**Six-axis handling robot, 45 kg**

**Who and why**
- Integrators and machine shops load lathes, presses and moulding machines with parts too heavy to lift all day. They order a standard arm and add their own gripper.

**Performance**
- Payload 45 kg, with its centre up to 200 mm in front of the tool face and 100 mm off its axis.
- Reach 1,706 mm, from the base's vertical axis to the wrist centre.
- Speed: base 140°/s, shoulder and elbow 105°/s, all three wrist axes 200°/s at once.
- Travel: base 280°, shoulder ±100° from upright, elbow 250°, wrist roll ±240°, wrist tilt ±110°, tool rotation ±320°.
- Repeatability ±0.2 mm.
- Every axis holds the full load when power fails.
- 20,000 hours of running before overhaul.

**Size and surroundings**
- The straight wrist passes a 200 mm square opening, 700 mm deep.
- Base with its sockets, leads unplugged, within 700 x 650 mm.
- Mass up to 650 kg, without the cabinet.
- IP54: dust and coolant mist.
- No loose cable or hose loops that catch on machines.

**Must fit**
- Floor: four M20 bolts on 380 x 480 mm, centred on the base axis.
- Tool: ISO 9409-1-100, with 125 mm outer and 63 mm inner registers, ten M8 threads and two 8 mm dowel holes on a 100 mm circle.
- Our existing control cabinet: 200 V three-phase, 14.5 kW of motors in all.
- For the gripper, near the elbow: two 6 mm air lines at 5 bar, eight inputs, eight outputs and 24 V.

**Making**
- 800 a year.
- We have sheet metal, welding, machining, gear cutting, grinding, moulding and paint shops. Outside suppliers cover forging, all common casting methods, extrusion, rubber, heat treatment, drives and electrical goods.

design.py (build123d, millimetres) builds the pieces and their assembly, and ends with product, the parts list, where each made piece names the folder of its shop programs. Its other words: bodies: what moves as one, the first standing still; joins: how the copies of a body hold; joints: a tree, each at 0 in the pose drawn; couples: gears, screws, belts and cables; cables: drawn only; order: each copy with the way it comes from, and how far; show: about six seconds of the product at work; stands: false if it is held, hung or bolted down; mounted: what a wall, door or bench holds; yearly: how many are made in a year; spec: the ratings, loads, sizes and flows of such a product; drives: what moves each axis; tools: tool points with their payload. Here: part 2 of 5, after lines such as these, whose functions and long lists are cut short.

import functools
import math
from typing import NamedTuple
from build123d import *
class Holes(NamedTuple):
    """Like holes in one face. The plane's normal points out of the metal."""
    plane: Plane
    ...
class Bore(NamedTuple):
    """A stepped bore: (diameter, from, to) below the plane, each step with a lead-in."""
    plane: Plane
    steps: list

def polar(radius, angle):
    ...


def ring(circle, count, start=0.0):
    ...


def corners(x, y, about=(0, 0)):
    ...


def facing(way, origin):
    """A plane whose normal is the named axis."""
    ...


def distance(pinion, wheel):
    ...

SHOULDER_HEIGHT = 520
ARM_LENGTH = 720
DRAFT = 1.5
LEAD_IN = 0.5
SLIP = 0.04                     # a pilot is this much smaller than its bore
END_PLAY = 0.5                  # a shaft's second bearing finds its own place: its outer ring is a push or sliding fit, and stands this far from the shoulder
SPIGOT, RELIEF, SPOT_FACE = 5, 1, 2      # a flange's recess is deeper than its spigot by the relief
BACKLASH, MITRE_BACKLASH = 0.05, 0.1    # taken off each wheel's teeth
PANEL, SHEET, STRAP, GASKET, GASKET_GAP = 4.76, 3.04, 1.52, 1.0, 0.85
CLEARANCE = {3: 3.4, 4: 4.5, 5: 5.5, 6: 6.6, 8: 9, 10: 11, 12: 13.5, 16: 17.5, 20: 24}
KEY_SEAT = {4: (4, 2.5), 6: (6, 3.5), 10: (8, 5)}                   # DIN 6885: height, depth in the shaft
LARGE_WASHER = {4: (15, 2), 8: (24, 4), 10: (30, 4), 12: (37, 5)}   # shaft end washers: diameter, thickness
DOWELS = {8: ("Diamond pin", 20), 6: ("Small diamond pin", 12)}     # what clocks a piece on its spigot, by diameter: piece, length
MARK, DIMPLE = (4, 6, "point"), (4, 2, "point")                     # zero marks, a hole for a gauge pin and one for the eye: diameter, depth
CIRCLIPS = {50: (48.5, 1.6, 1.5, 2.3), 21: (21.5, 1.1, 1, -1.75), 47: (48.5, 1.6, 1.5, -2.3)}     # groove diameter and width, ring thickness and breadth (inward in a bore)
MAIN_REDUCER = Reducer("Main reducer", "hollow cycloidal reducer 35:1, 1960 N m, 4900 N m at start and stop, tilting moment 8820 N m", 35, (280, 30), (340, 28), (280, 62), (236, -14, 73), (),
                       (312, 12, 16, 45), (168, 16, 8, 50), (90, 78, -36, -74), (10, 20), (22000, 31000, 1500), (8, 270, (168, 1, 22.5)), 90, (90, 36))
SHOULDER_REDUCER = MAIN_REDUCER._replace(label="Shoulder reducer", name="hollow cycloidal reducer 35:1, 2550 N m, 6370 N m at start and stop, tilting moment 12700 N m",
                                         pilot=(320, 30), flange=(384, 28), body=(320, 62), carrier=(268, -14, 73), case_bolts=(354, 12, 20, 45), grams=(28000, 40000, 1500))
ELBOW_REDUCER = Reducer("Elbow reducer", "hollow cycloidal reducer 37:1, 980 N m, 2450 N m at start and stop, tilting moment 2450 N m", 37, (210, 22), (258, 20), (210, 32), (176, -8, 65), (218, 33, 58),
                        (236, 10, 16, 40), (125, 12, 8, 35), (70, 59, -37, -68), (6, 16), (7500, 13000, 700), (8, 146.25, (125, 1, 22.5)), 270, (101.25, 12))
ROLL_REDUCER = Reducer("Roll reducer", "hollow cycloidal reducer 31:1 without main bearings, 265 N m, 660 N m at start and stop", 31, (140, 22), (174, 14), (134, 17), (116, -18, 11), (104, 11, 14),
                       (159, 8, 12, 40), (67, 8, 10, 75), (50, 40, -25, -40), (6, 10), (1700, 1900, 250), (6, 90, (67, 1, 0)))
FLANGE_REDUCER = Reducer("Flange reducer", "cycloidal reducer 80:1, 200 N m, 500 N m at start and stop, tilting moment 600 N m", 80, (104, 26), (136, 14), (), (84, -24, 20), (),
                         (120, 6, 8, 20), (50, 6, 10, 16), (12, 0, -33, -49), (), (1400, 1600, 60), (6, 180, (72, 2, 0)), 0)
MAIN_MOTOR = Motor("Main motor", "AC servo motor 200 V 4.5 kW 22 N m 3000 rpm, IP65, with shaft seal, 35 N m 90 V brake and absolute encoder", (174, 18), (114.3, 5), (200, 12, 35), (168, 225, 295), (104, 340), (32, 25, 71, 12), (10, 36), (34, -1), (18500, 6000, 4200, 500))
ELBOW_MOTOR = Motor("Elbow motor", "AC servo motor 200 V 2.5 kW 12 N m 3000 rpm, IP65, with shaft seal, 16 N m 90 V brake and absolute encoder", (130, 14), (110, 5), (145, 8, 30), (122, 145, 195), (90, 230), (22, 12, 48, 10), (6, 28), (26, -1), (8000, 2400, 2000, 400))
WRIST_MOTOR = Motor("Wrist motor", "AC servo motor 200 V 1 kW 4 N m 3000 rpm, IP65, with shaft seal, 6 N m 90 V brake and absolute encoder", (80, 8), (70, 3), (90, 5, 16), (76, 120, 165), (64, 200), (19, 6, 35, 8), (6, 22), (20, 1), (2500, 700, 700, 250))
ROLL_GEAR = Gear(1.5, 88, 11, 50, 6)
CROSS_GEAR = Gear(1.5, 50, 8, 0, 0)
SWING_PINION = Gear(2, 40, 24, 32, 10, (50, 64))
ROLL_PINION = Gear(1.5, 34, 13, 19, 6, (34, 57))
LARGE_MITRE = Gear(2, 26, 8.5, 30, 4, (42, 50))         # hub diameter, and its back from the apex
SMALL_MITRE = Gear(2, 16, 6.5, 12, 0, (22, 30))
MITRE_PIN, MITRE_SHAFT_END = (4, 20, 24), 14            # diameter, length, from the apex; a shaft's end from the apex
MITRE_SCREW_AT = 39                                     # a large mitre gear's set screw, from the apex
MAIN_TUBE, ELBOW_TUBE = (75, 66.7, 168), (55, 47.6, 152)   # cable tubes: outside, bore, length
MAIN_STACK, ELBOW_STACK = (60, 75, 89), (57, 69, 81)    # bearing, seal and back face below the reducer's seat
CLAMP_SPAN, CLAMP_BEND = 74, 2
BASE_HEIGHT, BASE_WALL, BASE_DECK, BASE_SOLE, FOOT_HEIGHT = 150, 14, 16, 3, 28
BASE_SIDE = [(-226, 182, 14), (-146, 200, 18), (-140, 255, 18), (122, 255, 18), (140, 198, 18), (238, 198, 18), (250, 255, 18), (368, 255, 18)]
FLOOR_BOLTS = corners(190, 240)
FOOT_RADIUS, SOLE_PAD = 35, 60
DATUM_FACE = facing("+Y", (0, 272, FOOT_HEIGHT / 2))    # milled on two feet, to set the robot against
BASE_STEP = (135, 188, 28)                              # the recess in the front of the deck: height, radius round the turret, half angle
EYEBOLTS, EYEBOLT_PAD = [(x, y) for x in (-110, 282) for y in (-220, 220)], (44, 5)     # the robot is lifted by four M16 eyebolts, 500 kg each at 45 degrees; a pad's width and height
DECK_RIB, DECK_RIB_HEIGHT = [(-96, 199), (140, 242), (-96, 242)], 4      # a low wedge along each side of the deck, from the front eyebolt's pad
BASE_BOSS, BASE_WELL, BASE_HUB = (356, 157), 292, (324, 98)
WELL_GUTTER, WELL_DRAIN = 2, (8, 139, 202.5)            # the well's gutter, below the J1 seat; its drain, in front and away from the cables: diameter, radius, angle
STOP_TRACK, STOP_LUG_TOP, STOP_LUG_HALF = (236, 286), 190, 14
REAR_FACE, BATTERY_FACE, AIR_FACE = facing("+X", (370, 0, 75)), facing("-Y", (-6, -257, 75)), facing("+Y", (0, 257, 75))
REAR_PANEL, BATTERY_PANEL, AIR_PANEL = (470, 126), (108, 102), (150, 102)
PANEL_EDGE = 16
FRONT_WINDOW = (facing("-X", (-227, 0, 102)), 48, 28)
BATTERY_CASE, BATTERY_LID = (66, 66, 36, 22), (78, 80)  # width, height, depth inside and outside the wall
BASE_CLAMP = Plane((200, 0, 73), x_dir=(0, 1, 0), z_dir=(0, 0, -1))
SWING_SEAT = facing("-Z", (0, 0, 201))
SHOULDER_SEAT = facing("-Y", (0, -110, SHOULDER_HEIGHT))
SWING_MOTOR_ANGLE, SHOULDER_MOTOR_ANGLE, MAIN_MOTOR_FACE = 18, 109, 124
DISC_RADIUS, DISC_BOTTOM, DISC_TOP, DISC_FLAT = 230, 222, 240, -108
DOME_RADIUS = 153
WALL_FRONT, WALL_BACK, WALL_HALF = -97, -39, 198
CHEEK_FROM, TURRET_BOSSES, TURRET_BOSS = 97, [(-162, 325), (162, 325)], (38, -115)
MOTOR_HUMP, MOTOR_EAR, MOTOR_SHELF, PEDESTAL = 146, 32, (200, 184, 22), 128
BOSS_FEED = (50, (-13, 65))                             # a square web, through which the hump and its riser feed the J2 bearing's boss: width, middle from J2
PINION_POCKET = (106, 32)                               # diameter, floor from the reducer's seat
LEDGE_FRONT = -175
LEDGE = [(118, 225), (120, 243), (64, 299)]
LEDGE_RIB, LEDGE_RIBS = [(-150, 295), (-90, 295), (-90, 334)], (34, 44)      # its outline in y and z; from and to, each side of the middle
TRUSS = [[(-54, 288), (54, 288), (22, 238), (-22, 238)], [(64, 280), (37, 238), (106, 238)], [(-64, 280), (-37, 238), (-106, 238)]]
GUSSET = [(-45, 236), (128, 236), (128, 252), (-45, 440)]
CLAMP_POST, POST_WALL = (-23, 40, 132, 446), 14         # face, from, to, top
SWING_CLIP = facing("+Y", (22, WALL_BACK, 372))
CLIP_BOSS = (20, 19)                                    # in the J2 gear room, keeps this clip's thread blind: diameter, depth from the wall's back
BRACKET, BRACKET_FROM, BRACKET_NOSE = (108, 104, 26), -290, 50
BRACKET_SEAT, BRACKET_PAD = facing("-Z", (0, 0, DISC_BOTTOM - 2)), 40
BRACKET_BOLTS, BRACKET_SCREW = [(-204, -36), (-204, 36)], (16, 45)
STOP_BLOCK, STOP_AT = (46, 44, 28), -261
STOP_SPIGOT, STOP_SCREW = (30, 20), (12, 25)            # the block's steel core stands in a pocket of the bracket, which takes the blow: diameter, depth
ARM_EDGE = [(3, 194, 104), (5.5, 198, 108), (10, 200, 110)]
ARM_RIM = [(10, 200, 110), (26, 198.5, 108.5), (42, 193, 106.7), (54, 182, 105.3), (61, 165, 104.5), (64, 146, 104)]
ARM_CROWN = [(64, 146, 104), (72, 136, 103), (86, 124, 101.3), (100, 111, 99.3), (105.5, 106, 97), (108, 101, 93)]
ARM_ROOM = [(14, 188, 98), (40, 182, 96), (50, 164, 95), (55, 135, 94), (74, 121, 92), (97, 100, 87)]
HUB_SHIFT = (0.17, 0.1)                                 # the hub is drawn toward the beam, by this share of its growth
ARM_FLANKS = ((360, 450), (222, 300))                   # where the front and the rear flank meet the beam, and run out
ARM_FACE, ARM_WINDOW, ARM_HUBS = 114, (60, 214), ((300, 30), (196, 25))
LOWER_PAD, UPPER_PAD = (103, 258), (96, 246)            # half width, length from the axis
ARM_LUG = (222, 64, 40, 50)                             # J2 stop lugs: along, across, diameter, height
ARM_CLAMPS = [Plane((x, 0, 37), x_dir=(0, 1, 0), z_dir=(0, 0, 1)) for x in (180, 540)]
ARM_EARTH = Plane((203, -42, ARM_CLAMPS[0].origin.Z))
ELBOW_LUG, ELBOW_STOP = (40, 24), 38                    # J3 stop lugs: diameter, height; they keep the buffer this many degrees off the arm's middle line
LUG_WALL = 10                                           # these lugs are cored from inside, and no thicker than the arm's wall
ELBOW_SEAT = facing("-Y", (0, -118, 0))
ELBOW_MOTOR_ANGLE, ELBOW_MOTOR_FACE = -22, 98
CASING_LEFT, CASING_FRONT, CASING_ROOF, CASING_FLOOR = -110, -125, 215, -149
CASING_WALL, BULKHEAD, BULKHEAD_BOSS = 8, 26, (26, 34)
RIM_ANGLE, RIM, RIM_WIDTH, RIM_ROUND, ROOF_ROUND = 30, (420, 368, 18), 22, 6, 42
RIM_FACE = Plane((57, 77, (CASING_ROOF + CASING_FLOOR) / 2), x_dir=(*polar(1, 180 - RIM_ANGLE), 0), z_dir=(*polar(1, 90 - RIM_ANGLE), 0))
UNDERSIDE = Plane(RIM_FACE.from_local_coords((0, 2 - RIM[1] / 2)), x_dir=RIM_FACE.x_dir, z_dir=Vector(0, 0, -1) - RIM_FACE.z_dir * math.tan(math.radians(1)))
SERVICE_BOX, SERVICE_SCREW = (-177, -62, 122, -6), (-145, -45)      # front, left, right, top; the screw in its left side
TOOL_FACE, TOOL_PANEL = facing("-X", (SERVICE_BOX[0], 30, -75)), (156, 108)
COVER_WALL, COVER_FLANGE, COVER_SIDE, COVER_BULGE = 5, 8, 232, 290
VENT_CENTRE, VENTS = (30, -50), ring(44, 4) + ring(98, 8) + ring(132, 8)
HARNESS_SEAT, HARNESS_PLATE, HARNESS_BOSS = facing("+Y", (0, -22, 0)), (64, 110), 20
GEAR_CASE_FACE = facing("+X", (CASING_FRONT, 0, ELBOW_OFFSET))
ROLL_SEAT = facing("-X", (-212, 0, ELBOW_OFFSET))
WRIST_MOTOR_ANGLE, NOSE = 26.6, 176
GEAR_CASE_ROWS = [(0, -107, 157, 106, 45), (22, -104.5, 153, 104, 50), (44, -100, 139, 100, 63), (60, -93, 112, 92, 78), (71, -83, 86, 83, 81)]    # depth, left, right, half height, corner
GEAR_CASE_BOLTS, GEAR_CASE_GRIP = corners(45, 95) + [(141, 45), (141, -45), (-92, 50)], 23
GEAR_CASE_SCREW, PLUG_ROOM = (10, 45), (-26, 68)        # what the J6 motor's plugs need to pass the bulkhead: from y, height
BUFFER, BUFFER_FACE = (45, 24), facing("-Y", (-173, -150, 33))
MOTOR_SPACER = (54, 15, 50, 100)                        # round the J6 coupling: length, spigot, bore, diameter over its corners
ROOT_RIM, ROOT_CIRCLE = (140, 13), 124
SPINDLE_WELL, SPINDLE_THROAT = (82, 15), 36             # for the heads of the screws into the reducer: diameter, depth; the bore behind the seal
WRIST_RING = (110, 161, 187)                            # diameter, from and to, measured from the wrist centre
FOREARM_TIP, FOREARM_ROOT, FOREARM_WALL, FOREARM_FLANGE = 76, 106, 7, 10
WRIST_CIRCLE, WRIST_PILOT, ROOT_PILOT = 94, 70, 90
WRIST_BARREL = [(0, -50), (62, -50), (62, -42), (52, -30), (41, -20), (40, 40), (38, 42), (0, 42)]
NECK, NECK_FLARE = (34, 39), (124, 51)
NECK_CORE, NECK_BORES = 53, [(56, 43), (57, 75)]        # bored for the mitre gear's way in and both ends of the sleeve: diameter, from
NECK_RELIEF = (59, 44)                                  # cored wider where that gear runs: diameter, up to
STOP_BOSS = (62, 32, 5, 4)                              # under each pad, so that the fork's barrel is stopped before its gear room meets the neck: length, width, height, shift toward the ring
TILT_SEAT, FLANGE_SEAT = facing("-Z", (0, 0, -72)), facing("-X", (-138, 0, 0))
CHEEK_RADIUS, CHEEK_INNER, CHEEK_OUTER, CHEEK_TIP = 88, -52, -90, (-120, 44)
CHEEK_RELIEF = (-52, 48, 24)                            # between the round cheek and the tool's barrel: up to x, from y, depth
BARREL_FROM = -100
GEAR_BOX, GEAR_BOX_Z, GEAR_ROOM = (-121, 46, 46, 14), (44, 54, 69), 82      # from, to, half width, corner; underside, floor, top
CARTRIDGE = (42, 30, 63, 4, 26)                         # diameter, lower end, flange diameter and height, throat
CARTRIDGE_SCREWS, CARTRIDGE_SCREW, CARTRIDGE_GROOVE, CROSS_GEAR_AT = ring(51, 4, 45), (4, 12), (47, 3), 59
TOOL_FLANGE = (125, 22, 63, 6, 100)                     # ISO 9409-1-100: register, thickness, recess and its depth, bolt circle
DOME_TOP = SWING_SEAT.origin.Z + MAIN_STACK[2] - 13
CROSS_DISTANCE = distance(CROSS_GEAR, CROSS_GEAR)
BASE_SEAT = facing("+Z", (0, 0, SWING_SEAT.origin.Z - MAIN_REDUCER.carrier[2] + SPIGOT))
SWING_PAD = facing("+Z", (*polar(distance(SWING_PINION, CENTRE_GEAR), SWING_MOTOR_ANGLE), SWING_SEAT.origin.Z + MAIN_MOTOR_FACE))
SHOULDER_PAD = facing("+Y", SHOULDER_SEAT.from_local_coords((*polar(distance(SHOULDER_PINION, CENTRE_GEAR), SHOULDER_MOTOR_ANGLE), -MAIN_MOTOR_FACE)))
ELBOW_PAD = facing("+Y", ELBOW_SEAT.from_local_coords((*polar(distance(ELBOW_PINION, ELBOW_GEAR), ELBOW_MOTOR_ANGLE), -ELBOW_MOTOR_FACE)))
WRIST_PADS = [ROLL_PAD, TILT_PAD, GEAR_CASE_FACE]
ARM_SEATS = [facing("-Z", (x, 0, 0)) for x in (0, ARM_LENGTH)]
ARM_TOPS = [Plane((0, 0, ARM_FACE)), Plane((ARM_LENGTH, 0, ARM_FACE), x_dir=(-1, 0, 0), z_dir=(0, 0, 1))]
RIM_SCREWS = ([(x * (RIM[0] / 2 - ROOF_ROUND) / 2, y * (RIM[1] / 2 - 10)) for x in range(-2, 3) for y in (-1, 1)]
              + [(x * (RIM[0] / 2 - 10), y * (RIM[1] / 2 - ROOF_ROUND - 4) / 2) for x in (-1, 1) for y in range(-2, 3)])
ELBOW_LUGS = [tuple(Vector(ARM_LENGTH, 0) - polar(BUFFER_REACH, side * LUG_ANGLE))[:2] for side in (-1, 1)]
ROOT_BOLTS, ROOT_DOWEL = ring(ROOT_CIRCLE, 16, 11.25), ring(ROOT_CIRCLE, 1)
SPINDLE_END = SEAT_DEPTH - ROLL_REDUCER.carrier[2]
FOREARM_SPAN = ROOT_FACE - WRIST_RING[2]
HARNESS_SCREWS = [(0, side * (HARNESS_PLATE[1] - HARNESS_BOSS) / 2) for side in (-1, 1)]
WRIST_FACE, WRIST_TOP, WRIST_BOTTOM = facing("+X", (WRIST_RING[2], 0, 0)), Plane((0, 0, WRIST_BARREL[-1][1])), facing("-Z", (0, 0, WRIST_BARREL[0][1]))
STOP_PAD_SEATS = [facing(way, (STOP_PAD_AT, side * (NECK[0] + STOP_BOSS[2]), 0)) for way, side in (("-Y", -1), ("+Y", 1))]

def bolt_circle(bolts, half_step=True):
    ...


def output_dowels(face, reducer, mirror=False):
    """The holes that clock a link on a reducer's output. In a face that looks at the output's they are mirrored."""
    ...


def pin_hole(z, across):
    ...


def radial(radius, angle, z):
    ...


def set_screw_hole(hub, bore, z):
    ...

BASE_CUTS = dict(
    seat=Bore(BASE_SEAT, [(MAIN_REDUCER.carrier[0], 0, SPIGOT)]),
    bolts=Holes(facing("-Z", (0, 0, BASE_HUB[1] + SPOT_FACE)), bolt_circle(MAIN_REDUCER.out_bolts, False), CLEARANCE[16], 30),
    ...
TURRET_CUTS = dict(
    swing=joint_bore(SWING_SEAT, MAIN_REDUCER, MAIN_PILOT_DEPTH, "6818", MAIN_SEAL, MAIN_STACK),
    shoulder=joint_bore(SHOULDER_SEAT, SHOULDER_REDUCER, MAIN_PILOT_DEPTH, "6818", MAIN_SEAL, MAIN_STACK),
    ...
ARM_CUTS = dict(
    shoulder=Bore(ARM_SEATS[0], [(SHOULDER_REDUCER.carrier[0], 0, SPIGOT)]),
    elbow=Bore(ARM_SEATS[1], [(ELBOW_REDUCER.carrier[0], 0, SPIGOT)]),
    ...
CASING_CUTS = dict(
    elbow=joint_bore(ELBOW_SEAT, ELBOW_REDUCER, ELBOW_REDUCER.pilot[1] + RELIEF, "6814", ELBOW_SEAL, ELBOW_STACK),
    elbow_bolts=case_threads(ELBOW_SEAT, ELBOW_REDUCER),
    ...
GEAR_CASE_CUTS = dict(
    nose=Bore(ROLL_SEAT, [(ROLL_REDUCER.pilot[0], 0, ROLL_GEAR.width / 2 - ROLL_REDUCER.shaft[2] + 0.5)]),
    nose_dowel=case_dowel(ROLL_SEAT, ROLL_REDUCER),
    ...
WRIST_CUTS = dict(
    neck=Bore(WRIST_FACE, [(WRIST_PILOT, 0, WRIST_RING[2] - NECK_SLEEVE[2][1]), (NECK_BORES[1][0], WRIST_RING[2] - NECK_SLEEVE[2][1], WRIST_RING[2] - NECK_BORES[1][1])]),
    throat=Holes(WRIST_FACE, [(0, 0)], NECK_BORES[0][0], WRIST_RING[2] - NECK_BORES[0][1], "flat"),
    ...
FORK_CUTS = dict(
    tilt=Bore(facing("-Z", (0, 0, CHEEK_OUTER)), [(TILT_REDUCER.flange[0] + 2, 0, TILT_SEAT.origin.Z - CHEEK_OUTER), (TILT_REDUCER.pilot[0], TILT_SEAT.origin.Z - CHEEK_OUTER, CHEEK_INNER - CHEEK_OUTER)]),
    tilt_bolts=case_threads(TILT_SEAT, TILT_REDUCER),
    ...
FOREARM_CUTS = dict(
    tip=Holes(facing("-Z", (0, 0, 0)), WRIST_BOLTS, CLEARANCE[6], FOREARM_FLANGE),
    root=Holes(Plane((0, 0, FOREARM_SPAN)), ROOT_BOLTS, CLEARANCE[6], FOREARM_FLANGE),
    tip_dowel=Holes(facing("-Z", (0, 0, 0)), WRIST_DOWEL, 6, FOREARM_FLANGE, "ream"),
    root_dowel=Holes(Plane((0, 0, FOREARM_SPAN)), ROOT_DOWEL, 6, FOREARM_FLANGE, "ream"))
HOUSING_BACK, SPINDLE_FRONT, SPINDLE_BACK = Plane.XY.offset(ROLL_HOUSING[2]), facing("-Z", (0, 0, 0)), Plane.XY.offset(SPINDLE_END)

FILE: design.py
SPINDLE_CUTS = dict(
    threads=Holes(SPINDLE_FRONT, ROOT_BOLTS, 6, ROOT_RIM[1], "nut"),
    root_dowel=Holes(SPINDLE_FRONT, ROOT_DOWEL, 6, DOWELS[6][1] / 2 + 1, "ream"),
    bolts=Holes(SPINDLE_BACK, bolt_circle(ROLL_REDUCER.out_bolts), CLEARANCE[ROLL_REDUCER.out_bolts[1]], SPINDLE_END - SPINDLE_WELL[1]),
    dowel=output_dowels(SPINDLE_BACK, ROLL_REDUCER, mirror=True),
    mark=Holes(radial(ROOT_RIM[0] / 2, 0, ROOT_RIM[1] - 4), [(0, 0)], *DIMPLE))
SPACER_BOLTS = Holes(Plane.XY.offset(MOTOR_SPACER[0]), ring(WRIST_MOTOR.bolts[0], 4, 45), CLEARANCE[WRIST_MOTOR.bolts[1]], MOTOR_SPACER[0])
TOOL_FLANGE_TOP = Plane((0, 0, TOOL_FLANGE[1]))
TOOL_FLANGE_CUTS = dict(
    threads=Holes(TOOL_FLANGE_TOP, [p for k, p in enumerate(ring(TOOL_FLANGE[4], 12)) if k % 6], 8, 14, "tap"),
    dowels=Holes(TOOL_FLANGE_TOP, ring(TOOL_FLANGE[4], 2), 8, 15, "ream"),
    drive=output_dowels(TOOL_FLANGE_TOP, FLANGE_REDUCER)._replace(depth=TOOL_FLANGE[1] - SPIGOT),
    mark=Holes(radial(TOOL_FLANGE[0] / 2, FLANGE_REDUCER.mark, SPIGOT), [(0, 0)], *DIMPLE),
    bolts=Holes(TOOL_FLANGE_TOP, bolt_circle(FLANGE_REDUCER.out_bolts), CLEARANCE[6], TOOL_FLANGE[1]),
    bolt_seats=Holes(TOOL_FLANGE_TOP, bolt_circle(FLANGE_REDUCER.out_bolts), 11, TOOL_FLANGE[3] + 6, "flat"))
CROSS_GEAR_CUTS = dict(pin=pin_hole(MITRE_PIN[2], SMALL_MITRE.bore), access=Holes(Plane.XY.offset(CROSS_GEAR_AT + CROSS_GEAR.width), CARTRIDGE_SCREWS, 10, CROSS_GEAR.width))
LID_THREADS = Holes(Plane.XY.offset(BATTERY_CASE[3] - 4), corners(BATTERY_LID[0] / 2 - 8, BATTERY_LID[1] / 2 - 8), 4, 10, "tap")       # one in each corner, to press the lid's gasket evenly
MITRE_THREAD = set_screw_hole(LARGE_MITRE.hub[0], LARGE_MITRE.bore, MITRE_SCREW_AT)
SHAFT_END_THREAD = Holes(facing("-Z", (0, 0, MITRE_SHAFT_END)), [(0, 0)], 4, 10.5, "tap")
BLOCK_THREAD = Holes(Plane.XY.offset(STOP_SPIGOT[1] - END_PLAY), [(0, 0)], STOP_SCREW[0], 22, "tap")
BRACKET_TOP = Plane((0, 0, BRACKET[2]))
BRACKET_CUTS = dict(
    bolts=Holes(BRACKET_TOP, [(x - BRACKET_FROM, y) for x, y in BRACKET_BOLTS], CLEARANCE[BRACKET_SCREW[0]], BRACKET[2]),
    block=Holes(BRACKET_TOP, [(STOP_AT - BRACKET_FROM, 0)], CLEARANCE[STOP_SCREW[0]], BRACKET[2]),
    pocket=Bore(facing("-Z", (STOP_AT - BRACKET_FROM, 0, 0)), [(STOP_SPIGOT[0], 0, STOP_SPIGOT[1])]))


# Features
def outline(points, radius=0.0):
    """A polygon with round corners; a third number in a point is that corner's own radius."""
    flat = [tuple(p[:2]) for p in points]
    if sum(a[0] * b[1] - a[1] * b[0] for a, b in zip(flat, flat[1:] + flat[:1])) < 0:
        flat.reverse()
    with BuildSketch() as sketch:
        Polygon(*flat, align=None)
        for p in points:
            if corner := p[2] if len(p) > 2 else radius:
                fillet(sketch.vertices().sort_by_distance((p[0], p[1], 0))[0], corner)
    return sketch.sketch


def plate(width, height, radius=0.0, about=(0, 0)):
    return outline(corners(width / 2, height / 2, about), radius)


def discs(d, spots=((0, 0),)):
    with BuildSketch() as sketch:
        with Locations(*spots):
            Circle(d / 2)
    return sketch.sketch


def hexagon(flats, sides=6):
    with BuildSketch() as sketch:
        RegularPolygon(flats / 2, sides, major_radius=False, rotation=180 / sides * (sides == 8))
    return sketch.sketch


def mirrored(half):
    """A whole outline from its half on the +y side."""
    return half + [(p[0], -p[1], *p[2:]) for p in reversed(half)]


def prism(sketch, z0, z1, plane=Plane.XY, mode=Mode.ADD):
    extrude(plane.offset(z0) * sketch, z1 - z0, dir=plane.z_dir, mode=mode)


def turn(profile, plane=Plane.XY, mode=Mode.ADD):
    """Revolves points (radius, height) about the plane's normal."""
    revolve(plane.location * Plane.XZ.location * outline(profile), Axis(plane.origin, plane.z_dir), mode=mode)


def lump(sketch, z0, z1, plane=Plane.XY, edge=0.0, draft=DRAFT):
    """A cast shape that narrows from z0 to z1, with a round edge at z1."""
    with BuildPart() as part:
        extrude(sketch, abs(z1 - z0), taper=draft)
        if edge:
            fillet(part.edges().group_by(Axis.Z)[-1], edge)
    shape = part.part if z1 > z0 else part.part.mirror(Plane.XY)
    return plane.offset(z0).location * shape


def faceted(faces, inset=0.0, size=1500):
    """The convex body behind faces (point, outward normal, and its own inset if it has one)."""
    with BuildPart() as part:
        Box(size, size, size)
        for point, normal, *own in faces:
            split(bisect_by=Plane(point, z_dir=normal).offset(-(own[0] if own and inset else inset)), keep=Keep.BOTTOM)
    return part.part


def machine(*cuts):
    """Takes bores and holes out of the piece in hand."""
    tools = []
    for cut in cuts:
        if isinstance(cut, Bore):
            profile = [(0, -cut.steps[0][1])]
            for d, top, bottom in cut.steps:
                profile += [(d / 2 + LEAD_IN, profile[-1][1])] * (profile[-1][1] != -top) + [(d / 2 + LEAD_IN, -top), (d / 2, -top - LEAD_IN), (d / 2, -bottom)]
            profile += [(0, -cut.steps[-1][2])]
        else:
            pilot, end = (cut.core, cut.through or cut.depth + 2 * cut.pitch) if cut.kind == "tap" else (0, cut.depth)
            profile = [(0, 0), (cut.d / 2, 0), (cut.d / 2, -cut.depth), *[(pilot / 2, -cut.depth), (pilot / 2, -end)] * bool(pilot), (0, -end - 0.3 * cut.d * (cut.kind == "point"))]
        with BuildPart() as tool:
            turn(profile)
        tools += [cut.plane.location * Pos(*spot) * tool.solid() for spot in getattr(cut, "spots", [(0, 0)])]
    add(tools, mode=Mode.SUBTRACT)

def gear_room(seat, reducer, stack, stock, pad, pocket, floor):
    """The cored room of a main joint: round the centre gear, and from there to the motor's pad."""
    with BuildPart() as room:
        radius, face = reducer.pilot[0] / 2 - stock, stack[0] + 1
        turn([(0, 0), (radius, 0), (radius - 1, -face, 3), (reducer.shaft[0] / 2 - 10, -face), (reducer.shaft[0] / 2 - 11, -stack[2] - 1), (0, -stack[2] - 1)], seat)
        depth = (pad.origin - seat.origin).dot(pad.z_dir) - floor
        turn([(0, 0), (pocket / 2, 0), (pocket / 2 - 2, -depth, 6), (0, -depth)], pad)
    return room.part


# Castings. Each has an outside and a cored room; the piece is the one less the other, machined.
def base_plan(inset=0.0):
    with BuildSketch() as plan:
        add(outline(mirrored(BASE_SIDE)))
        if inset:
            offset(amount=-inset)
    return plan.sketch


def stop_lug_plan(inset=0.0):
    near, far = STOP_TRACK
    with BuildSketch() as plan:
        add(outline(mirrored([polar(near, STOP_LUG_HALF), polar(far + 8, STOP_LUG_HALF)])))
        if inset:
            offset(amount=-inset)
        fillet(plan.vertices(), 8)
    return plan.sketch


BASE_OPENINGS = [(REAR_FACE, REAR_PANEL), (BATTERY_FACE, BATTERY_PANEL), (AIR_FACE, AIR_PANEL)]


def window(size):
    return plate(size[0] - 2 * PANEL_EDGE, size[1] - 2 * PANEL_EDGE, 8)


@functools.cache
def base_outside():
    with BuildPart() as base:
        add(lump(base_plan(), BASE_SOLE, BASE_HEIGHT, edge=7))
        floor, radius, half = BASE_STEP
        prism(outline([(0, 0), polar(300, 180 - half), polar(300, 180 + half)]) - discs(2 * radius), floor, BASE_HEIGHT, mode=Mode.SUBTRACT)
        for spot in EYEBOLTS:
            add(lump(plate(EYEBOLT_PAD[0], EYEBOLT_PAD[0], 6, spot), BASE_HEIGHT - 8, BASE_HEIGHT + EYEBOLT_PAD[1], edge=2))
        for side in (-1, 1):
            add(lump(outline([(x, side * y) for x, y in DECK_RIB], 4), BASE_HEIGHT - 6, BASE_HEIGHT + DECK_RIB_HEIGHT, edge=2))
        turn([(0, 140), (BASE_BOSS[0] / 2 + 8, 140), (BASE_BOSS[0] / 2, BASE_BOSS[1], 4), (0, BASE_BOSS[1])])
        turn([(0, 170), (BASE_WELL / 2 + 3, 170), (BASE_WELL / 2, BASE_SEAT.origin.Z - WELL_GUTTER), (MAIN_REDUCER.carrier[0] / 2 + 14, BASE_SEAT.origin.Z - WELL_GUTTER),
              (MAIN_REDUCER.carrier[0] / 2 + 12, BASE_SEAT.origin.Z), (0, BASE_SEAT.origin.Z)], mode=Mode.SUBTRACT)
        # Feet
        for side in (-1, 1):
            far = side * (FLOOR_BOLTS[0][1] + FOOT_RADIUS)
            add(lump(outline([(-225, far, 33), (-225, side * 150, 4), (-128, side * 150, 4), (-128, side * 245, 4), (-160, far, 20)]), BASE_SOLE, FOOT_HEIGHT, edge=3, draft=3))
            add(lump(outline([(114, side * 186, 4), (114, side * 245, 4), (156, far, 20), (225, far, 20), (260, side * 245, 4), (260, side * 186, 4)]), BASE_SOLE, FOOT_HEIGHT, edge=3, draft=3))
        for spot in FLOOR_BOLTS:
            turn([(0, 0), (SOLE_PAD / 2 - 1, 0), (SOLE_PAD / 2, BASE_SOLE), (0, BASE_SOLE)], Plane((*spot, 0)))
        # J1 stop lug
        add(lump(stop_lug_plan(), BASE_HEIGHT - 4, STOP_LUG_TOP, edge=3))
        for face, size in BASE_OPENINGS:
            prism(plate(size[0] + 4, size[1] + 4, 6), -12, 0, face)
    return base.part


@functools.cache
def base_room():
    with BuildPart() as room:
        add(lump(base_plan(BASE_WALL), BASE_SOLE, BASE_HEIGHT - BASE_DECK))
        add(lump(stop_lug_plan(BASE_WALL), BASE_HEIGHT - BASE_DECK, STOP_LUG_TOP - BASE_WALL, edge=5))      # the J1 stop lug is hollow, and no thicker than the walls
        prism(plate(120, 280, about=(-BASE_STEP[1], 0)), BASE_STEP[0] - BASE_DECK + 2, BASE_HEIGHT, mode=Mode.SUBTRACT)
        for x, y in EYEBOLTS:
            add(lump(plate(60, 60, 14, (x - 10, y + math.copysign(10, y))), BASE_HEIGHT, BASE_HEIGHT - 42), mode=Mode.SUBTRACT)
        add(lump(discs(BASE_HUB[0] + 4), BASE_HEIGHT, BASE_HUB[1], edge=10), mode=Mode.SUBTRACT)
        for angle in (50, 130, 230, 310):
            add(Rot(0, 0, angle) * lump(plate(150, 15, 2, (215, 0)), BASE_HEIGHT, 50), mode=Mode.SUBTRACT)
        add(lump(plate(13, 220, 2, (-158, 0)), BASE_HEIGHT, 40), mode=Mode.SUBTRACT)
        add(lump(plate(26, CLAMP_SPAN + 24, 6, (BASE_CLAMP.origin.X, 0)), BASE_HEIGHT, BASE_CLAMP.origin.Z), mode=Mode.SUBTRACT)
        turn([(0, 60), (MAIN_TUBE[0] / 2 + 4, 60), (MAIN_TUBE[0] / 2 + 2, BASE_HEIGHT), (0, BASE_HEIGHT)])
        for face, size in BASE_OPENINGS:
            prism(window(size), -28, 0, face)
        prism(plate(*FRONT_WINDOW[1:], 4), -24, 0, FRONT_WINDOW[0])
    return room.part


def make_base():
    with BuildPart() as base:
        add(base_outside())
        add(base_room(), mode=Mode.SUBTRACT)
        split(bisect_by=DATUM_FACE, keep=Keep.BOTTOM)
        machine(*BASE_CUTS.values())
    return base.part


def slab(sketch, y0, y1, edge):
    """A wall of the turret, drawn in x and z, with round edges on both faces."""
    with BuildPart() as wall:
        prism(sketch, -y1, -y0, Plane.XZ)
        fillet(wall.edges().group_by(Axis.Y)[0] + wall.edges().group_by(Axis.Y)[-1], edge)
    return wall.part


def bracket_pad():
    return plate(BRACKET_PAD, BRACKET[1] + 4, 6, (BRACKET_FROM + BRACKET[0] - BRACKET_PAD / 2, 0))


@functools.cache
def turret_outside():
    seat, (x, _, z) = SWING_SEAT.origin.Z, SHOULDER_PAD.origin
    dome, foot, boss = seat + MAIN_STACK[2], MAIN_REDUCER.flange[0] / 2, SHOULDER_REDUCER.flange[0] / 2
    with BuildSketch() as disc:
        Circle(DISC_RADIUS)
        add(plate(600, 400, about=(0, DISC_FLAT + 200)), mode=Mode.INTERSECT)
        fillet(disc.vertices().group_by(Axis.Y)[0], 16)
    with BuildSketch() as wall:
        with BuildLine():
            left, right = (-WALL_HALF, SHOULDER_HEIGHT), (WALL_HALF, SHOULDER_HEIGHT)
            Polyline(left, (-WALL_HALF, DISC_BOTTOM + 4), (WALL_HALF, DISC_BOTTOM + 4), right)
            ThreePointArc(right, (0, SHOULDER_HEIGHT + WALL_HALF), left)
        make_face()
    half = MOTOR_HUMP / 2
    with BuildSketch() as ears:
        Circle(half - 2)
        for angle in (45, 135):
            SlotCenterToCenter(MAIN_MOTOR.bolts[0], MOTOR_EAR, angle)
    with BuildPart() as turret:
        add(lump(disc.sketch, DISC_BOTTOM, DISC_TOP, edge=3, draft=0))
        turn([(0, seat), (foot, seat), (foot + 0.6, DISC_BOTTOM), (foot + 0.6, DISC_BOTTOM + 2), (foot - 4, DISC_TOP - 1), (DOME_RADIUS + 2, DISC_TOP + 1), (DOME_RADIUS, DOME_TOP, 12), (70, DOME_TOP), (64, dome), (0, dome)])
        prism(bracket_pad(), -4, 0, BRACKET_SEAT)
        # J2 wall, with the reducer's seat, the bearing boss and the motor's hump
        add(slab(wall.sketch, WALL_FRONT, WALL_BACK, 8))
        for side in (-1, 1):
            add(slab(outline([(side * CHEEK_FROM, DISC_BOTTOM + 6), (side * (WALL_HALF - 2), DISC_BOTTOM + 6), (side * (WALL_HALF - 5), 425), (side * CHEEK_FROM, 425)], 12), DISC_FLAT + 1, WALL_BACK - 20, 6))
        turn([(0, 0), (boss + 1, 0), (boss + 3, -24), (68, -24), (68, -MAIN_STACK[2] + 12), (64, -MAIN_STACK[2]), (0, -MAIN_STACK[2])], SHOULDER_SEAT.rotated((0, -SHOULDER_MOTOR_ANGLE, 0)))
        add(slab(outline([(x - half - 6, z - half, 14), (x + half + 6, z - half, 14), (x + half, z + half + 4), (x - half, z + half + 4)], 44), WALL_FRONT - 3, SHOULDER_PAD.origin.Y - 4, 6))
        add(lump(plate(BOSS_FEED[0], BOSS_FEED[0], about=BOSS_FEED[1]), SHOULDER_SEAT.origin.Y - WALL_BACK, -MAIN_STACK[2], SHOULDER_SEAT))
        prism(ears.sketch, -MOTOR_SHELF[2], 0, SHOULDER_PAD)
        for spot in TURRET_BOSSES:
            turn([(0, 0), (TURRET_BOSS[0] / 2 - 1, 0, 2), (TURRET_BOSS[0] / 2 + 1, -12), (0, -12)], facing("-Y", (spot[0], TURRET_BOSS[1], spot[1])))
        # Bumper ledge with its truss
        add(slab(outline([(-u, v) for u, v in reversed(LEDGE)] + LEDGE, 4), LEDGE_FRONT, WALL_FRONT + 10, 2))
        for cell in TRUSS:
            add(lump(outline(cell, 4), 0, -19, facing("-Y", (0, LEDGE_FRONT, 0)), draft=3), mode=Mode.SUBTRACT)
        for side in (-1, 1):
            prism(outline(LEDGE_RIB), *sorted(side * x for x in LEDGE_RIBS), Plane.YZ)
        # J1 motor pedestal and shelf
        turn([(0, DISC_BOTTOM - SWING_PAD.origin.Z + 2), (PEDESTAL / 2, DISC_BOTTOM - SWING_PAD.origin.Z + 2), (PEDESTAL / 2, -5), (0, -5)], SWING_PAD)
        prism(plate(*MOTOR_SHELF[:2], 14, (8, 0)), -MOTOR_SHELF[2], 0, SWING_PAD)
        # Gusset and cable post
        prism(outline(GUSSET), -176, -160, Plane.YZ)
        prism(outline([(CLAMP_POST[1], dome - 25, 0), (CLAMP_POST[2], dome - 25, 0), (CLAMP_POST[2], CLAMP_POST[3]), (CLAMP_POST[1], CLAMP_POST[3])], 10), CLAMP_POST[0] - POST_WALL, CLAMP_POST[0], Plane.YZ)
    return turret.part


@functools.cache
def turret_rooms(stock=0.0):
    swing, shoulder = [gear_room(seat, reducer, MAIN_STACK, stock, pad, *PINION_POCKET) for seat, reducer, pad in ((SWING_SEAT, MAIN_REDUCER, SWING_PAD), (SHOULDER_SEAT, SHOULDER_REDUCER, SHOULDER_PAD))]
    with BuildPart() as room:
        add(shoulder)
        add(lump(discs(CLIP_BOSS[0]), 0, -CLIP_BOSS[1], SWING_CLIP, edge=3), mode=Mode.SUBTRACT)
    return [swing, room.part]


def make_turret():
    with BuildPart() as turret:
        add(turret_outside())
        add(turret_rooms(3), mode=Mode.SUBTRACT)
        machine(*TURRET_CUTS.values())
    return turret.part


def arm_level(z, hub, half):
    """The lower arm's outline at one height: hub, flanks that sweep into the beam, round elbow end."""
    with BuildSketch(Plane.XY.offset(z)) as level:
        with BuildLine():
            touch, centre = [], Vector(HUB_SHIFT) * (hub - ARM_CROWN[-1][1])
            for side, (corner, end) in zip((1, -1), ARM_FLANKS):
                knee, out = Vector(corner, side * half), Vector(end, side * half)
                start = centre + polar(hub, math.degrees(math.atan2((knee - centre).Y, (knee - centre).X) + side * math.acos(hub / (knee - centre).length)))
                Bezier(start, start + (knee - start) * 0.8, knee + (out - knee) * 0.2, out)
                Line(out, (ARM_LENGTH, side * half))
                touch.append(start)
            ThreePointArc(touch[0], centre - (hub, 0), touch[1])
            ThreePointArc((ARM_LENGTH, half), (ARM_LENGTH + half, 0), (ARM_LENGTH, -half))
        make_face()
    return level.sketch


def tongue(half, length, corner):
    """A cover's outline: round about the joint's axis, square toward the middle of the arm."""
    with BuildSketch() as sketch:
        with BuildLine():
            FilletPolyline((0, -half), (length, -half), (length, half), (0, half), radius=corner)
            ThreePointArc((0, half), (-half, 0), (0, -half))
        make_face()
    return sketch.sketch


@functools.cache
def arm_outside():
    with BuildPart() as arm:
        for levels in (ARM_EDGE, ARM_RIM, ARM_CROWN):
            loft([arm_level(*level) for level in levels])
        add(lump(tongue(LOWER_PAD[0] + 2, LOWER_PAD[1] + 2, 20), 36 - ARM_FACE, 0, ARM_TOPS[0], edge=3))
        add(lump(tongue(UPPER_PAD[0] + 0.5, UPPER_PAD[1], 10), -20, 0, ARM_TOPS[1]))
        for seat, (d, _) in zip(ARM_SEATS, ARM_HUBS):
            turn([(0, 0), (d / 2 - 2, 0), (d / 2, -4), (0, -4)], seat)
        along, across, d, height = ARM_LUG
        for side in (-1, 1):
            add(lump(discs(d, [(along, side * across)]), 6, -height, edge=4))
        for spot in ELBOW_LUGS:
            add(lump(discs(ELBOW_LUG[0], [spot]), 6, -ELBOW_LUG[1], edge=3))
    return arm.part


@functools.cache
def arm_room():
    with BuildPart() as room:
        loft([arm_level(*level) for level in ARM_ROOM], ruled=True)
        for seat, (d, height) in zip(ARM_SEATS, ARM_HUBS):
            turn([(0, 0), (d / 2 + 6, 0), (d / 2 - 22, -height), (0, -height)], seat, Mode.SUBTRACT)
        for pad in ARM_CLAMPS:
            add(lump(plate(CLAMP_SPAN + 24, 26, 6), -28, 0, pad), mode=Mode.SUBTRACT)
        add(lump(plate(34, 20, 8, (-7, 0)), -28, 0, ARM_EARTH), mode=Mode.SUBTRACT)
        for spot in ELBOW_LUGS:
            add(lump(discs(ELBOW_LUG[0] - 2 * LUG_WALL, [spot]), ARM_ROOM[0][0], LUG_WALL - ELBOW_LUG[1], edge=6))
        for seat, top, tube in zip(ARM_SEATS, ARM_TOPS, (MAIN_TUBE, ELBOW_TUBE)):
            turn([(0, 0), (tube[0] / 2 + 2, 0), (tube[0] / 2 + 3, -40), (0, -40)], seat)
            add(lump(tongue(*ARM_WINDOW, 16), -24, 0, top))
        for seats in (ARM_CUTS["shoulder_seats"], ARM_CUTS["elbow_seats"]):
            edge = [(x, y) for x, y in seats.spots if abs((abs(y) if x > 0 else math.hypot(x, y)) - ARM_WINDOW[0]) < seats.d / 2]
            prism(discs(seats.d + 2, edge), -24, 0, seats.plane)
    return room.part


def make_lower_arm():
    with BuildPart() as arm:
        add(arm_outside())
        add(arm_room(), mode=Mode.SUBTRACT)
        machine(*ARM_CUTS.values())
    return arm.part


def leaning(point, normal, pull, draft):
    """A face through the point that leans in along the pull."""
    return point, Vector(normal) + Vector(pull) * math.tan(math.radians(draft))


def rim_plan():
    front_top, rear_top, *lower = corners(RIM[0] / 2, RIM[1] / 2)
    return outline([front_top, (*rear_top, ROOF_ROUND), *lower], RIM_ROUND)


def rim_opening():
    return plate(RIM[0] - 2 * RIM_WIDTH - 16, RIM[1] - 2 * RIM_WIDTH, 16, (-8, 0))


def casing_body(inset):
    """The elbow casing: a wedge that opens along its slanted rim."""
    down, (u, v, _) = -RIM_FACE.z_dir, RIM
    on_rim = RIM_FACE.from_local_coords
    with BuildPart() as body:
        add(faceted([((0, CASING_LEFT, 0), (0, -1, 0)), ((CASING_FRONT, 0, 0), (-1, 0, 0), BULKHEAD), (RIM_FACE.offset(-2).origin, RIM_FACE.z_dir, 0),
                     leaning(on_rim((2 - u / 2, 0)), -RIM_FACE.x_dir, down, 2), leaning(on_rim((0, v / 2 - 2)), (0, 0, 1), down, 1), leaning(on_rim((0, 2 - v / 2)), (0, 0, -1), down, 1)], inset))
        roof = body.faces().sort_by(Axis.Z)[-1].edges()
        fillet([roof.sort_by(Axis.Y)[0], roof.sort_by(Axis.X)[-1]], ROOF_ROUND - inset)
        fillet(body.faces().sort_by(Axis.Z)[0].edges().sort_by(Axis.Y)[0], 12 - inset)
    return body.part


def service_box(inset):
    front, left, right, top = SERVICE_BOX
    down = -RIM_FACE.z_dir
    return faceted([((front, 0, 0), (-1, 0, 0), inset + 6), ((0, left, 0), (0, -1, 0)), ((front, right, 0), (-1, 1, 0)), ((CASING_FRONT + 8, 0, 0), (1, 0, 0), -BULKHEAD), ((0, 160, 0), (0, 1, 0), 24),
                    leaning((CASING_FRONT, right, top), (0, 0, 1), down, 1), leaning((CASING_FRONT, right, CASING_FLOOR + 6), (0, 0, -1), down, 1)], inset)


@functools.cache
def casing_outside():
    with BuildPart() as box:
        add(service_box(0))
        fillet(box.faces().sort_by(Axis.X)[0].edges(), 6)
    with BuildPart() as casing:
        add(casing_body(0))
        add(lump(rim_plan(), 0, -RIM[2], RIM_FACE))
        add(box.part)
        turn([(0, 0), (ELBOW_REDUCER.flange[0] / 2 + 1, 0), (ELBOW_REDUCER.flange[0] / 2 + 8, -9), (0, -9)], ELBOW_SEAT)
    return casing.part


def motor_window():
    """The opening in the bulkhead that the three wrist motors stand through."""
    half, (y, z) = WRIST_MOTOR.flange[0] / 2 + 3, polar(distance(ROLL_PINION, ROLL_GEAR), WRIST_MOTOR_ANGLE)
    start, height = PLUG_ROOM
    return outline([(-half, half), (start, half), (start, height), (y - half, height), (y - half, z + half), (y + half, z + half), (y + half, -z - half), (y - half, -z - half), (y - half, -half), (-half, -half)], 5)


@functools.cache
def casing_rooms(stock=0.0):
    back = ELBOW_STACK[2]
    with BuildPart() as room:
        add(casing_body(CASING_WALL))
        prism(plate(*RIM[:2]), -RIM[2], 0, RIM_FACE, Mode.SUBTRACT)
        prism(rim_opening(), -RIM[2] - 1, 0, RIM_FACE)
        add(service_box(CASING_WALL))
        turn([(0, 0), (131, 0), (131, -36), (117, -44), (115, -back + 12, 6), (58, -back + 12), (54, -back), (0, -back)], ELBOW_SEAT, Mode.SUBTRACT)
        add(lump(plate(ELBOW_MOTOR.flange[0] + 6, ELBOW_MOTOR.flange[0] + 6, 12), 12 - ELBOW_MOTOR_FACE, 0, ELBOW_PAD), mode=Mode.SUBTRACT)
        for spot in HARNESS_SCREWS:
            turn([(0, 0), (HARNESS_BOSS / 2, 0), (HARNESS_BOSS / 2 + 1, -28), (0, -28)], HARNESS_SEAT.shift_origin(HARNESS_SEAT.from_local_coords(spot)), Mode.SUBTRACT)
        prism(discs(24, CASING_CUTS["grease"].spots), -40, 0, UNDERSIDE, Mode.SUBTRACT)
        prism(discs(BULKHEAD_BOSS[0], GEAR_CASE_BOLTS), 0, BULKHEAD_BOSS[1], GEAR_CASE_FACE, Mode.SUBTRACT)
        prism(motor_window(), 0, BULKHEAD_BOSS[1] + 1, GEAR_CASE_FACE)
        prism(window(TOOL_PANEL), -16, 0, TOOL_FACE)
    return room.part, gear_room(ELBOW_SEAT, ELBOW_REDUCER, ELBOW_STACK, stock, ELBOW_PAD, 102, 31)


def make_elbow_casing():
    with BuildPart() as casing:
        add(casing_outside())
        add(casing_rooms(3), mode=Mode.SUBTRACT)
        machine(*CASING_CUTS.values())
    return casing.part


COVER_PLANE = RIM_FACE.offset(GASKET_GAP)
VENT_FACE = Plane(COVER_PLANE.location.inverse() * facing("+Y", (VENT_CENTRE[0], COVER_SIDE, VENT_CENTRE[1])).location)
ELBOW_COVER_CUTS = dict(screws=Holes(Plane((0, 0, COVER_FLANGE)), RIM_SCREWS, CLEARANCE[6], COVER_FLANGE), vents=Holes(VENT_FACE, VENTS, 6, COVER_WALL + 1))


@functools.cache
def hood(inset):
    """The faceted motor hood, standing on the elbow's rim; its lower rear is raised over the J3 motor's leads."""
    up, on_rim = COVER_PLANE.z_dir, COVER_PLANE.from_local_coords
    u, v = RIM[0] / 2 - RIM_WIDTH + 2, RIM[1] / 2 - RIM_WIDTH + 2
    walls = [(COVER_PLANE.origin, -up, 0), leaning(on_rim((-u, 0)), -COVER_PLANE.x_dir, up, 10), leaning(on_rim((u, 0)), COVER_PLANE.x_dir, up, 6),
             leaning(on_rim((0, v)), (0, 0, 1), up, DRAFT), leaning(on_rim((0, -v)), (0, 0, -1), up, DRAFT)]
    main = [((0, COVER_SIDE, 0), (0, 1, 0)), ((0, COVER_SIDE, 112), (0, 1, 1)), ((262, 60, 185), (1, 0.2, 0.9))]
    raised = [((0, COVER_BULGE, 0), (0, 1, 0)), ((112, COVER_SIDE, 0), (-1, 1.1, 0)), leaning((200, COVER_SIDE, 96), (0, 0, 1), up, 8)]
    with BuildPart() as body:
        for facets in (main, raised):
            with BuildPart():
                block = add(faceted(walls + facets, inset))
                fillet([e for e in block.edges() if abs(COVER_PLANE.to_local_coords(e.center()).Z) > 1], COVER_WALL + 3 - inset)
    return COVER_PLANE.location.inverse() * body.part


@functools.cache
def elbow_cover_outside():
    with BuildPart() as cover:
        add(lump(rim_plan(), 0, COVER_FLANGE))
        add(hood(0))
    return cover.part


def make_elbow_cover():
    with BuildPart() as cover:
        add(elbow_cover_outside())
        add(hood(COVER_WALL), mode=Mode.SUBTRACT)
        machine(*ELBOW_COVER_CUTS.values())
    return cover.part


GEAR_CASE_DEPTH = CASING_FRONT - ROLL_SEAT.origin.X


def pinion_hump(inset):
    y, z = polar(distance(ROLL_PINION, ROLL_GEAR), WRIST_MOTOR_ANGLE)
    return outline(mirrored([(10 + 2 * inset, z + 43 - inset, 6), (y + 44 - inset, z + 43 - inset, 42 - inset)]))


@functools.cache
def gear_case_outside():
    with BuildPart() as case:
        loft([GEAR_CASE_FACE.offset(-depth) * plate(right - left, 2 * half, corner, ((left + right) / 2, 0)) for depth, left, right, half, corner in GEAR_CASE_ROWS])
        turn([(0, 0), (NOSE / 2, 0), (NOSE / 2 + 1.5, -70), (0, -70)], ROLL_SEAT)
        add(lump(pinion_hump(0), -10, 6 - GEAR_CASE_DEPTH, GEAR_CASE_FACE, edge=8))
        # Lug for the J3 buffer
        loft([BUFFER_FACE.offset(-depth) * plate(2 * r, 2 * r, r - 2, (shift, rise)) for depth, r, shift, rise in ((0, 24, 0, 0), (36, 26, 0, 0), (100, 34, 12, 12))], ruled=True)
        for y, z in GEAR_CASE_BOLTS:
            notch = plate(62, 22, 10, (y + math.copysign(20, y), z)) if abs(y) > abs(z) else plate(22, 62, 10, (y, z + math.copysign(20, z)))
            add(lump(notch, 0, -66, GEAR_CASE_FACE.offset(-GEAR_CASE_GRIP - SPOT_FACE), draft=-1), mode=Mode.SUBTRACT)
    return case.part


@functools.cache
def gear_case_room(stock=0.0):
    radius = ROLL_REDUCER.pilot[0] / 2 - stock
    with BuildPart() as room:
        turn([(0, 0), (radius, 0), (radius, -20), (radius + 5, -26), (radius + 7, 16 - GEAR_CASE_DEPTH, 4), (0, 16 - GEAR_CASE_DEPTH)], ROLL_SEAT)
        add(lump(pinion_hump(6.5), -16, 14 - GEAR_CASE_DEPTH, GEAR_CASE_FACE, draft=1))
        for pad in WRIST_PADS:
            prism(discs(WRIST_MOTOR.pilot[0] - 2 * stock), -17, 0, pad)
    return room.part


def make_gear_case():
    with BuildPart() as case:
        add(gear_case_outside())
        add(gear_case_room(3), mode=Mode.SUBTRACT)
        machine(*GEAR_CASE_CUTS.values())
    return case.part

def forearm_profile():
    tip, root, flange, span = FOREARM_TIP / 2, FOREARM_ROOT / 2, FOREARM_FLANGE, FOREARM_SPAN
    return [(WRIST_RING[0] / 2, flange), (tip + 3, flange), (tip, flange + 5), (root, span - flange - 5), (root + 3, span - flange), (ROOT_RIM[0] / 2, span - flange)]


def forearm_bore():
    return [(28, -SPIGOT), (29, 14), (FOREARM_TIP / 2 - FOREARM_WALL, 40), (FOREARM_ROOT / 2 - FOREARM_WALL - 1, FOREARM_SPAN - 45), (37, FOREARM_SPAN - 14), (36, FOREARM_SPAN + SPIGOT)]


def make_forearm():
    tip, root, span = (WRIST_PILOT - SLIP) / 2, (ROOT_PILOT - SLIP) / 2, FOREARM_SPAN
    with BuildPart() as forearm:
        turn([(tip - LEAD_IN, -SPIGOT), (tip, LEAD_IN - SPIGOT), (tip, 0), (WRIST_RING[0] / 2, 0), *forearm_profile(), (ROOT_RIM[0] / 2, span),
              (root, span), (root, span + SPIGOT - LEAD_IN), (root - LEAD_IN, span + SPIGOT), *reversed(forearm_bore())])
        machine(*FOREARM_CUTS.values())
    return forearm.part


def neck_section(x, height):
    return facing("+X", (x, 0, 0)) * outline(mirrored([(-NECK[0], height - 4, 18), (0, height, 0), (NECK[0], height - 4, 18)]))


@functools.cache
def wrist_outside():
    d, start, end = WRIST_RING
    with BuildPart() as wrist:
        turn(WRIST_BARREL)
        loft([neck_section(0, NECK[1]), neck_section(NECK_FLARE[0], NECK[1] - 1), neck_section(start + 2, NECK_FLARE[1] - 3)], ruled=True)
        turn([(0, 0), (d / 2, 0), (d / 2, start - end + 2, 3), (0, start - end - 3)], WRIST_FACE)
        length, width, height, shift = STOP_BOSS
        for seat in STOP_PAD_SEATS:
            add(lump(plate(length, width, 4, (shift, 0)), -height - 1, 0, seat))
    return wrist.part


@functools.cache
def wrist_room():
    with BuildPart() as room:
        turn([(0, WRIST_BOTTOM.origin.Z), (30, WRIST_BOTTOM.origin.Z), (30, 22), (23, 26), (23, WRIST_TOP.origin.Z), (0, WRIST_TOP.origin.Z)])
        d, end = NECK_RELIEF
        turn([(0, 0), (d / 2, 0), (d / 2, end), (NECK_CORE / 2, end + 2), (NECK_CORE / 2, WRIST_RING[2]), (0, WRIST_RING[2])], facing("+X", (0, 0, 0)))
    return room.part


def make_wrist_housing():
    with BuildPart() as wrist:
        add(wrist_outside())
        add(wrist_room(), mode=Mode.SUBTRACT)
        machine(*WRIST_CUTS.values())
    return wrist.part


def teardrop(radius):
    """The round cheek, drawn out toward the tool."""
    tip = Vector(CHEEK_TIP[0] + CHEEK_RADIUS - radius, CHEEK_TIP[1] + radius - CHEEK_RADIUS)
    touch = polar(radius, math.degrees(math.atan2(tip.Y, tip.X) - math.acos(radius / tip.length)))
    with BuildSketch() as sketch:
        with BuildLine():
            FilletPolyline(touch, (tip.X, tip.Y), (tip.X, -tip.Y), (touch[0], -touch[1]), radius=14)
            ThreePointArc((touch[0], -touch[1]), (radius, 0), touch)
        make_face()
    return sketch.sketch


def gear_box_plan(inset=0.0):
    start, end, half, corner = GEAR_BOX
    return plate(end - start - 2 * inset, 2 * (half - inset), corner - inset, ((start + end) / 2, 0))


@functools.cache
def fork_outside():
    barrel = FLANGE_REDUCER.flange[0] / 2
    with BuildPart() as fork:
        add(lump(teardrop(CHEEK_RADIUS + 1), CHEEK_INNER, CHEEK_OUTER))
        end, start, depth = CHEEK_RELIEF
        for side in (-1, 1):
            prism(plate(80, 40, 4, (end - 40, side * (start + 20))) - discs(2 * CHEEK_RADIUS - 2), CHEEK_INNER - depth, CHEEK_INNER, mode=Mode.SUBTRACT)
        add(lump(gear_box_plan(-0.8), GEAR_BOX_Z[0], GEAR_BOX_Z[2]))
        turn([(0, 0), (barrel, 0), (barrel, FLANGE_SEAT.origin.X - BARREL_FROM, 4), (0, FLANGE_SEAT.origin.X - BARREL_FROM)], FLANGE_SEAT)
        prism(outline(mirrored([(-110, 48, 2), (-94, 48, 8), (-67, 24, 10)])), CHEEK_INNER - 2, GEAR_BOX_Z[0] + 2)
        turn([(0, -27), (25, -27, 8), (25, 22), (26.5, 32), (31, 41), (31, GEAR_BOX_Z[0] + 2), (0, GEAR_BOX_Z[0] + 2)], Plane((-CROSS_DISTANCE, 0, 0)))
    return fork.part


@functools.cache
def fork_room(stock=0.0):
    tilt, flange = FORK_CUTS["tilt"], FORK_CUTS["flange"]
    with BuildPart() as room:
        (recess, _, floor), (pilot, _, through) = tilt.steps
        turn([(0, 0), (recess / 2 - stock, 0), (recess / 2 - stock, stock - floor), (pilot / 2 - stock, stock - floor), (pilot / 2 - stock, -through), (0, -through)], tilt.plane)
        pilot, _, depth = flange.steps[0]
        turn([(0, 0), (pilot / 2 - stock, 0), (pilot / 2 - stock, -depth), (38, -depth), (24, -44), (19, -46), (19, -63), (0, -63)], FLANGE_SEAT)
        turn([(0, -21), (19.5, -21, 4), (19.5, CARTRIDGE[1] - 1), (0, CARTRIDGE[1] - 1)], Plane((-CROSS_DISTANCE, 0, 0)))
        prism(discs(CARTRIDGE[0] - 2 * stock, [(0, 0)]), GEAR_BOX_Z[0], GEAR_BOX_Z[2])
        prism(discs(CARTRIDGE[0] - 2 * stock, [(-CROSS_DISTANCE, 0)]), 0, GEAR_BOX_Z[2])
    return room.part


def make_wrist_fork():
    with BuildPart() as fork:
        add(fork_outside())
        add(fork_room(3), mode=Mode.SUBTRACT)
        machine(*FORK_CUTS.values())
    return fork.part


# Gears
# The spur gears are finish-hobbed in quenched and tempered bar, and only a skin on their teeth is hardened, with no bath to warp them.
def tooth_angle(module, pitch, radius, backlash):
    """Half the angle that a 20 degree involute tooth takes at a radius."""
    def involute(r):
        pressure = math.acos(min(1, pitch * math.cos(math.radians(20)) / r))
        return math.tan(pressure) - pressure
    return math.degrees((math.pi * module / 2 - backlash) / 2 / pitch + involute(pitch) - involute(radius))


def flank(module, pitch, backlash, top=1.0):
    """One side of a tooth that stands on +x: the root's corner, then three points of the involute."""
    def side(rise, outward=0.0):
        radius = pitch + rise * module
        return polar(radius, tooth_angle(module, pitch, radius, backlash) + math.degrees(outward * module / pitch))
    return side(-1.25, 0.15), side(-0.9), side(0), side(top)


def tip_radius(gear):
    return gear.module * (gear.teeth + 2) / 2


def toothed(gear):
    root, *involute = flank(gear.module, gear.module * gear.teeth / 2, BACKLASH)
    step = 360 / gear.teeth
    with BuildLine() as tooth:
        Line(root, involute[0])
        ThreePointArc(*involute)
        mirror(about=Plane.XZ)
        Line(involute[-1], (involute[-1][0], -involute[-1][1]))
        Line(root, Vector(root[0], -root[1]).rotate(Axis.Z, step))
    with BuildSketch() as teeth:
        add(Face(Wire([edge.rotate(Axis.Z, k * step) for k in range(gear.teeth) for edge in tooth.edges()])))
    return teeth.sketch


def keyway_top(bore, key):
    height, depth = KEY_SEAT[key]
    return bore / 2 + height - depth + 0.3


def cut_keyway(bore, key, z0, z1):
    prism(plate(keyway_top(bore, key), key, about=(keyway_top(bore, key) / 2, 0)), z0, z1, mode=Mode.SUBTRACT)


def key_seat(d, key, z):
    """The floor of a shaft's key seat, on its +x side."""
    return Plane((d / 2 - KEY_SEAT[key[0]][1], 0, z), x_dir=(0, 0, 1), z_dir=(1, 0, 0))


def cut_key_seat(d, key, z):
    with BuildSketch() as slot:
        SlotOverall(key[1], key[0])
    prism(slot.sketch, 0, KEY_SEAT[key[0]][0], key_seat(d, key, z), Mode.SUBTRACT)


def cut_clip_groove(size, z):
    bottom, width = CIRCLIPS[size][:2]
    edge = size / 2 + math.copysign(1, size - bottom)
    turn([(bottom / 2, z), (edge, z), (edge, z + width), (bottom / 2, z + width)], mode=Mode.SUBTRACT)


def pinion_seat(motor):
    """The length of a pinion's bore, and the counterbore that takes its washer."""
    _, shoulder, end, thread = motor.shaft
    return end - shoulder + 1, LARGE_WASHER[thread][0] + 3


def pinion_profile(gear, motor):
    """A pinion's outside and inside. The teeth are chamfered at the end that slides into mesh."""
    (hub, length), (seat, well), bore, tip = gear.hub, pinion_seat(motor), gear.bore / 2, tip_radius(gear)
    return ([(hub / 2 - LEAD_IN, 0), (hub / 2, LEAD_IN), (hub / 2, length - gear.width), (tip, length - gear.width), (tip, length - 1), (tip - 1, length)],
            [(well / 2 + LEAD_IN, length), (well / 2, length - LEAD_IN), (well / 2, seat), (bore, seat), (bore, LEAD_IN), (bore + LEAD_IN, 0)])


def pinion(gear, motor):
    (outside, inside), length, tip = pinion_profile(gear, motor), gear.hub[1], tip_radius(gear)
    with BuildPart() as part:
        turn([(0, 0), *outside[:3], (0, length - gear.width)])
        prism(toothed(gear), length - gear.width, length)
        turn([(0, length), *inside, (0, 0)], mode=Mode.SUBTRACT)
        cut_keyway(gear.bore, gear.key, 0, pinion_seat(motor)[0])
        turn([(tip + 1, length - 2), (tip + 1, length + 1), (tip - 2, length + 1)], mode=Mode.SUBTRACT)
    return part.part


def make_swing_pinion():
    return pinion(SWING_PINION, MAIN_MOTOR)
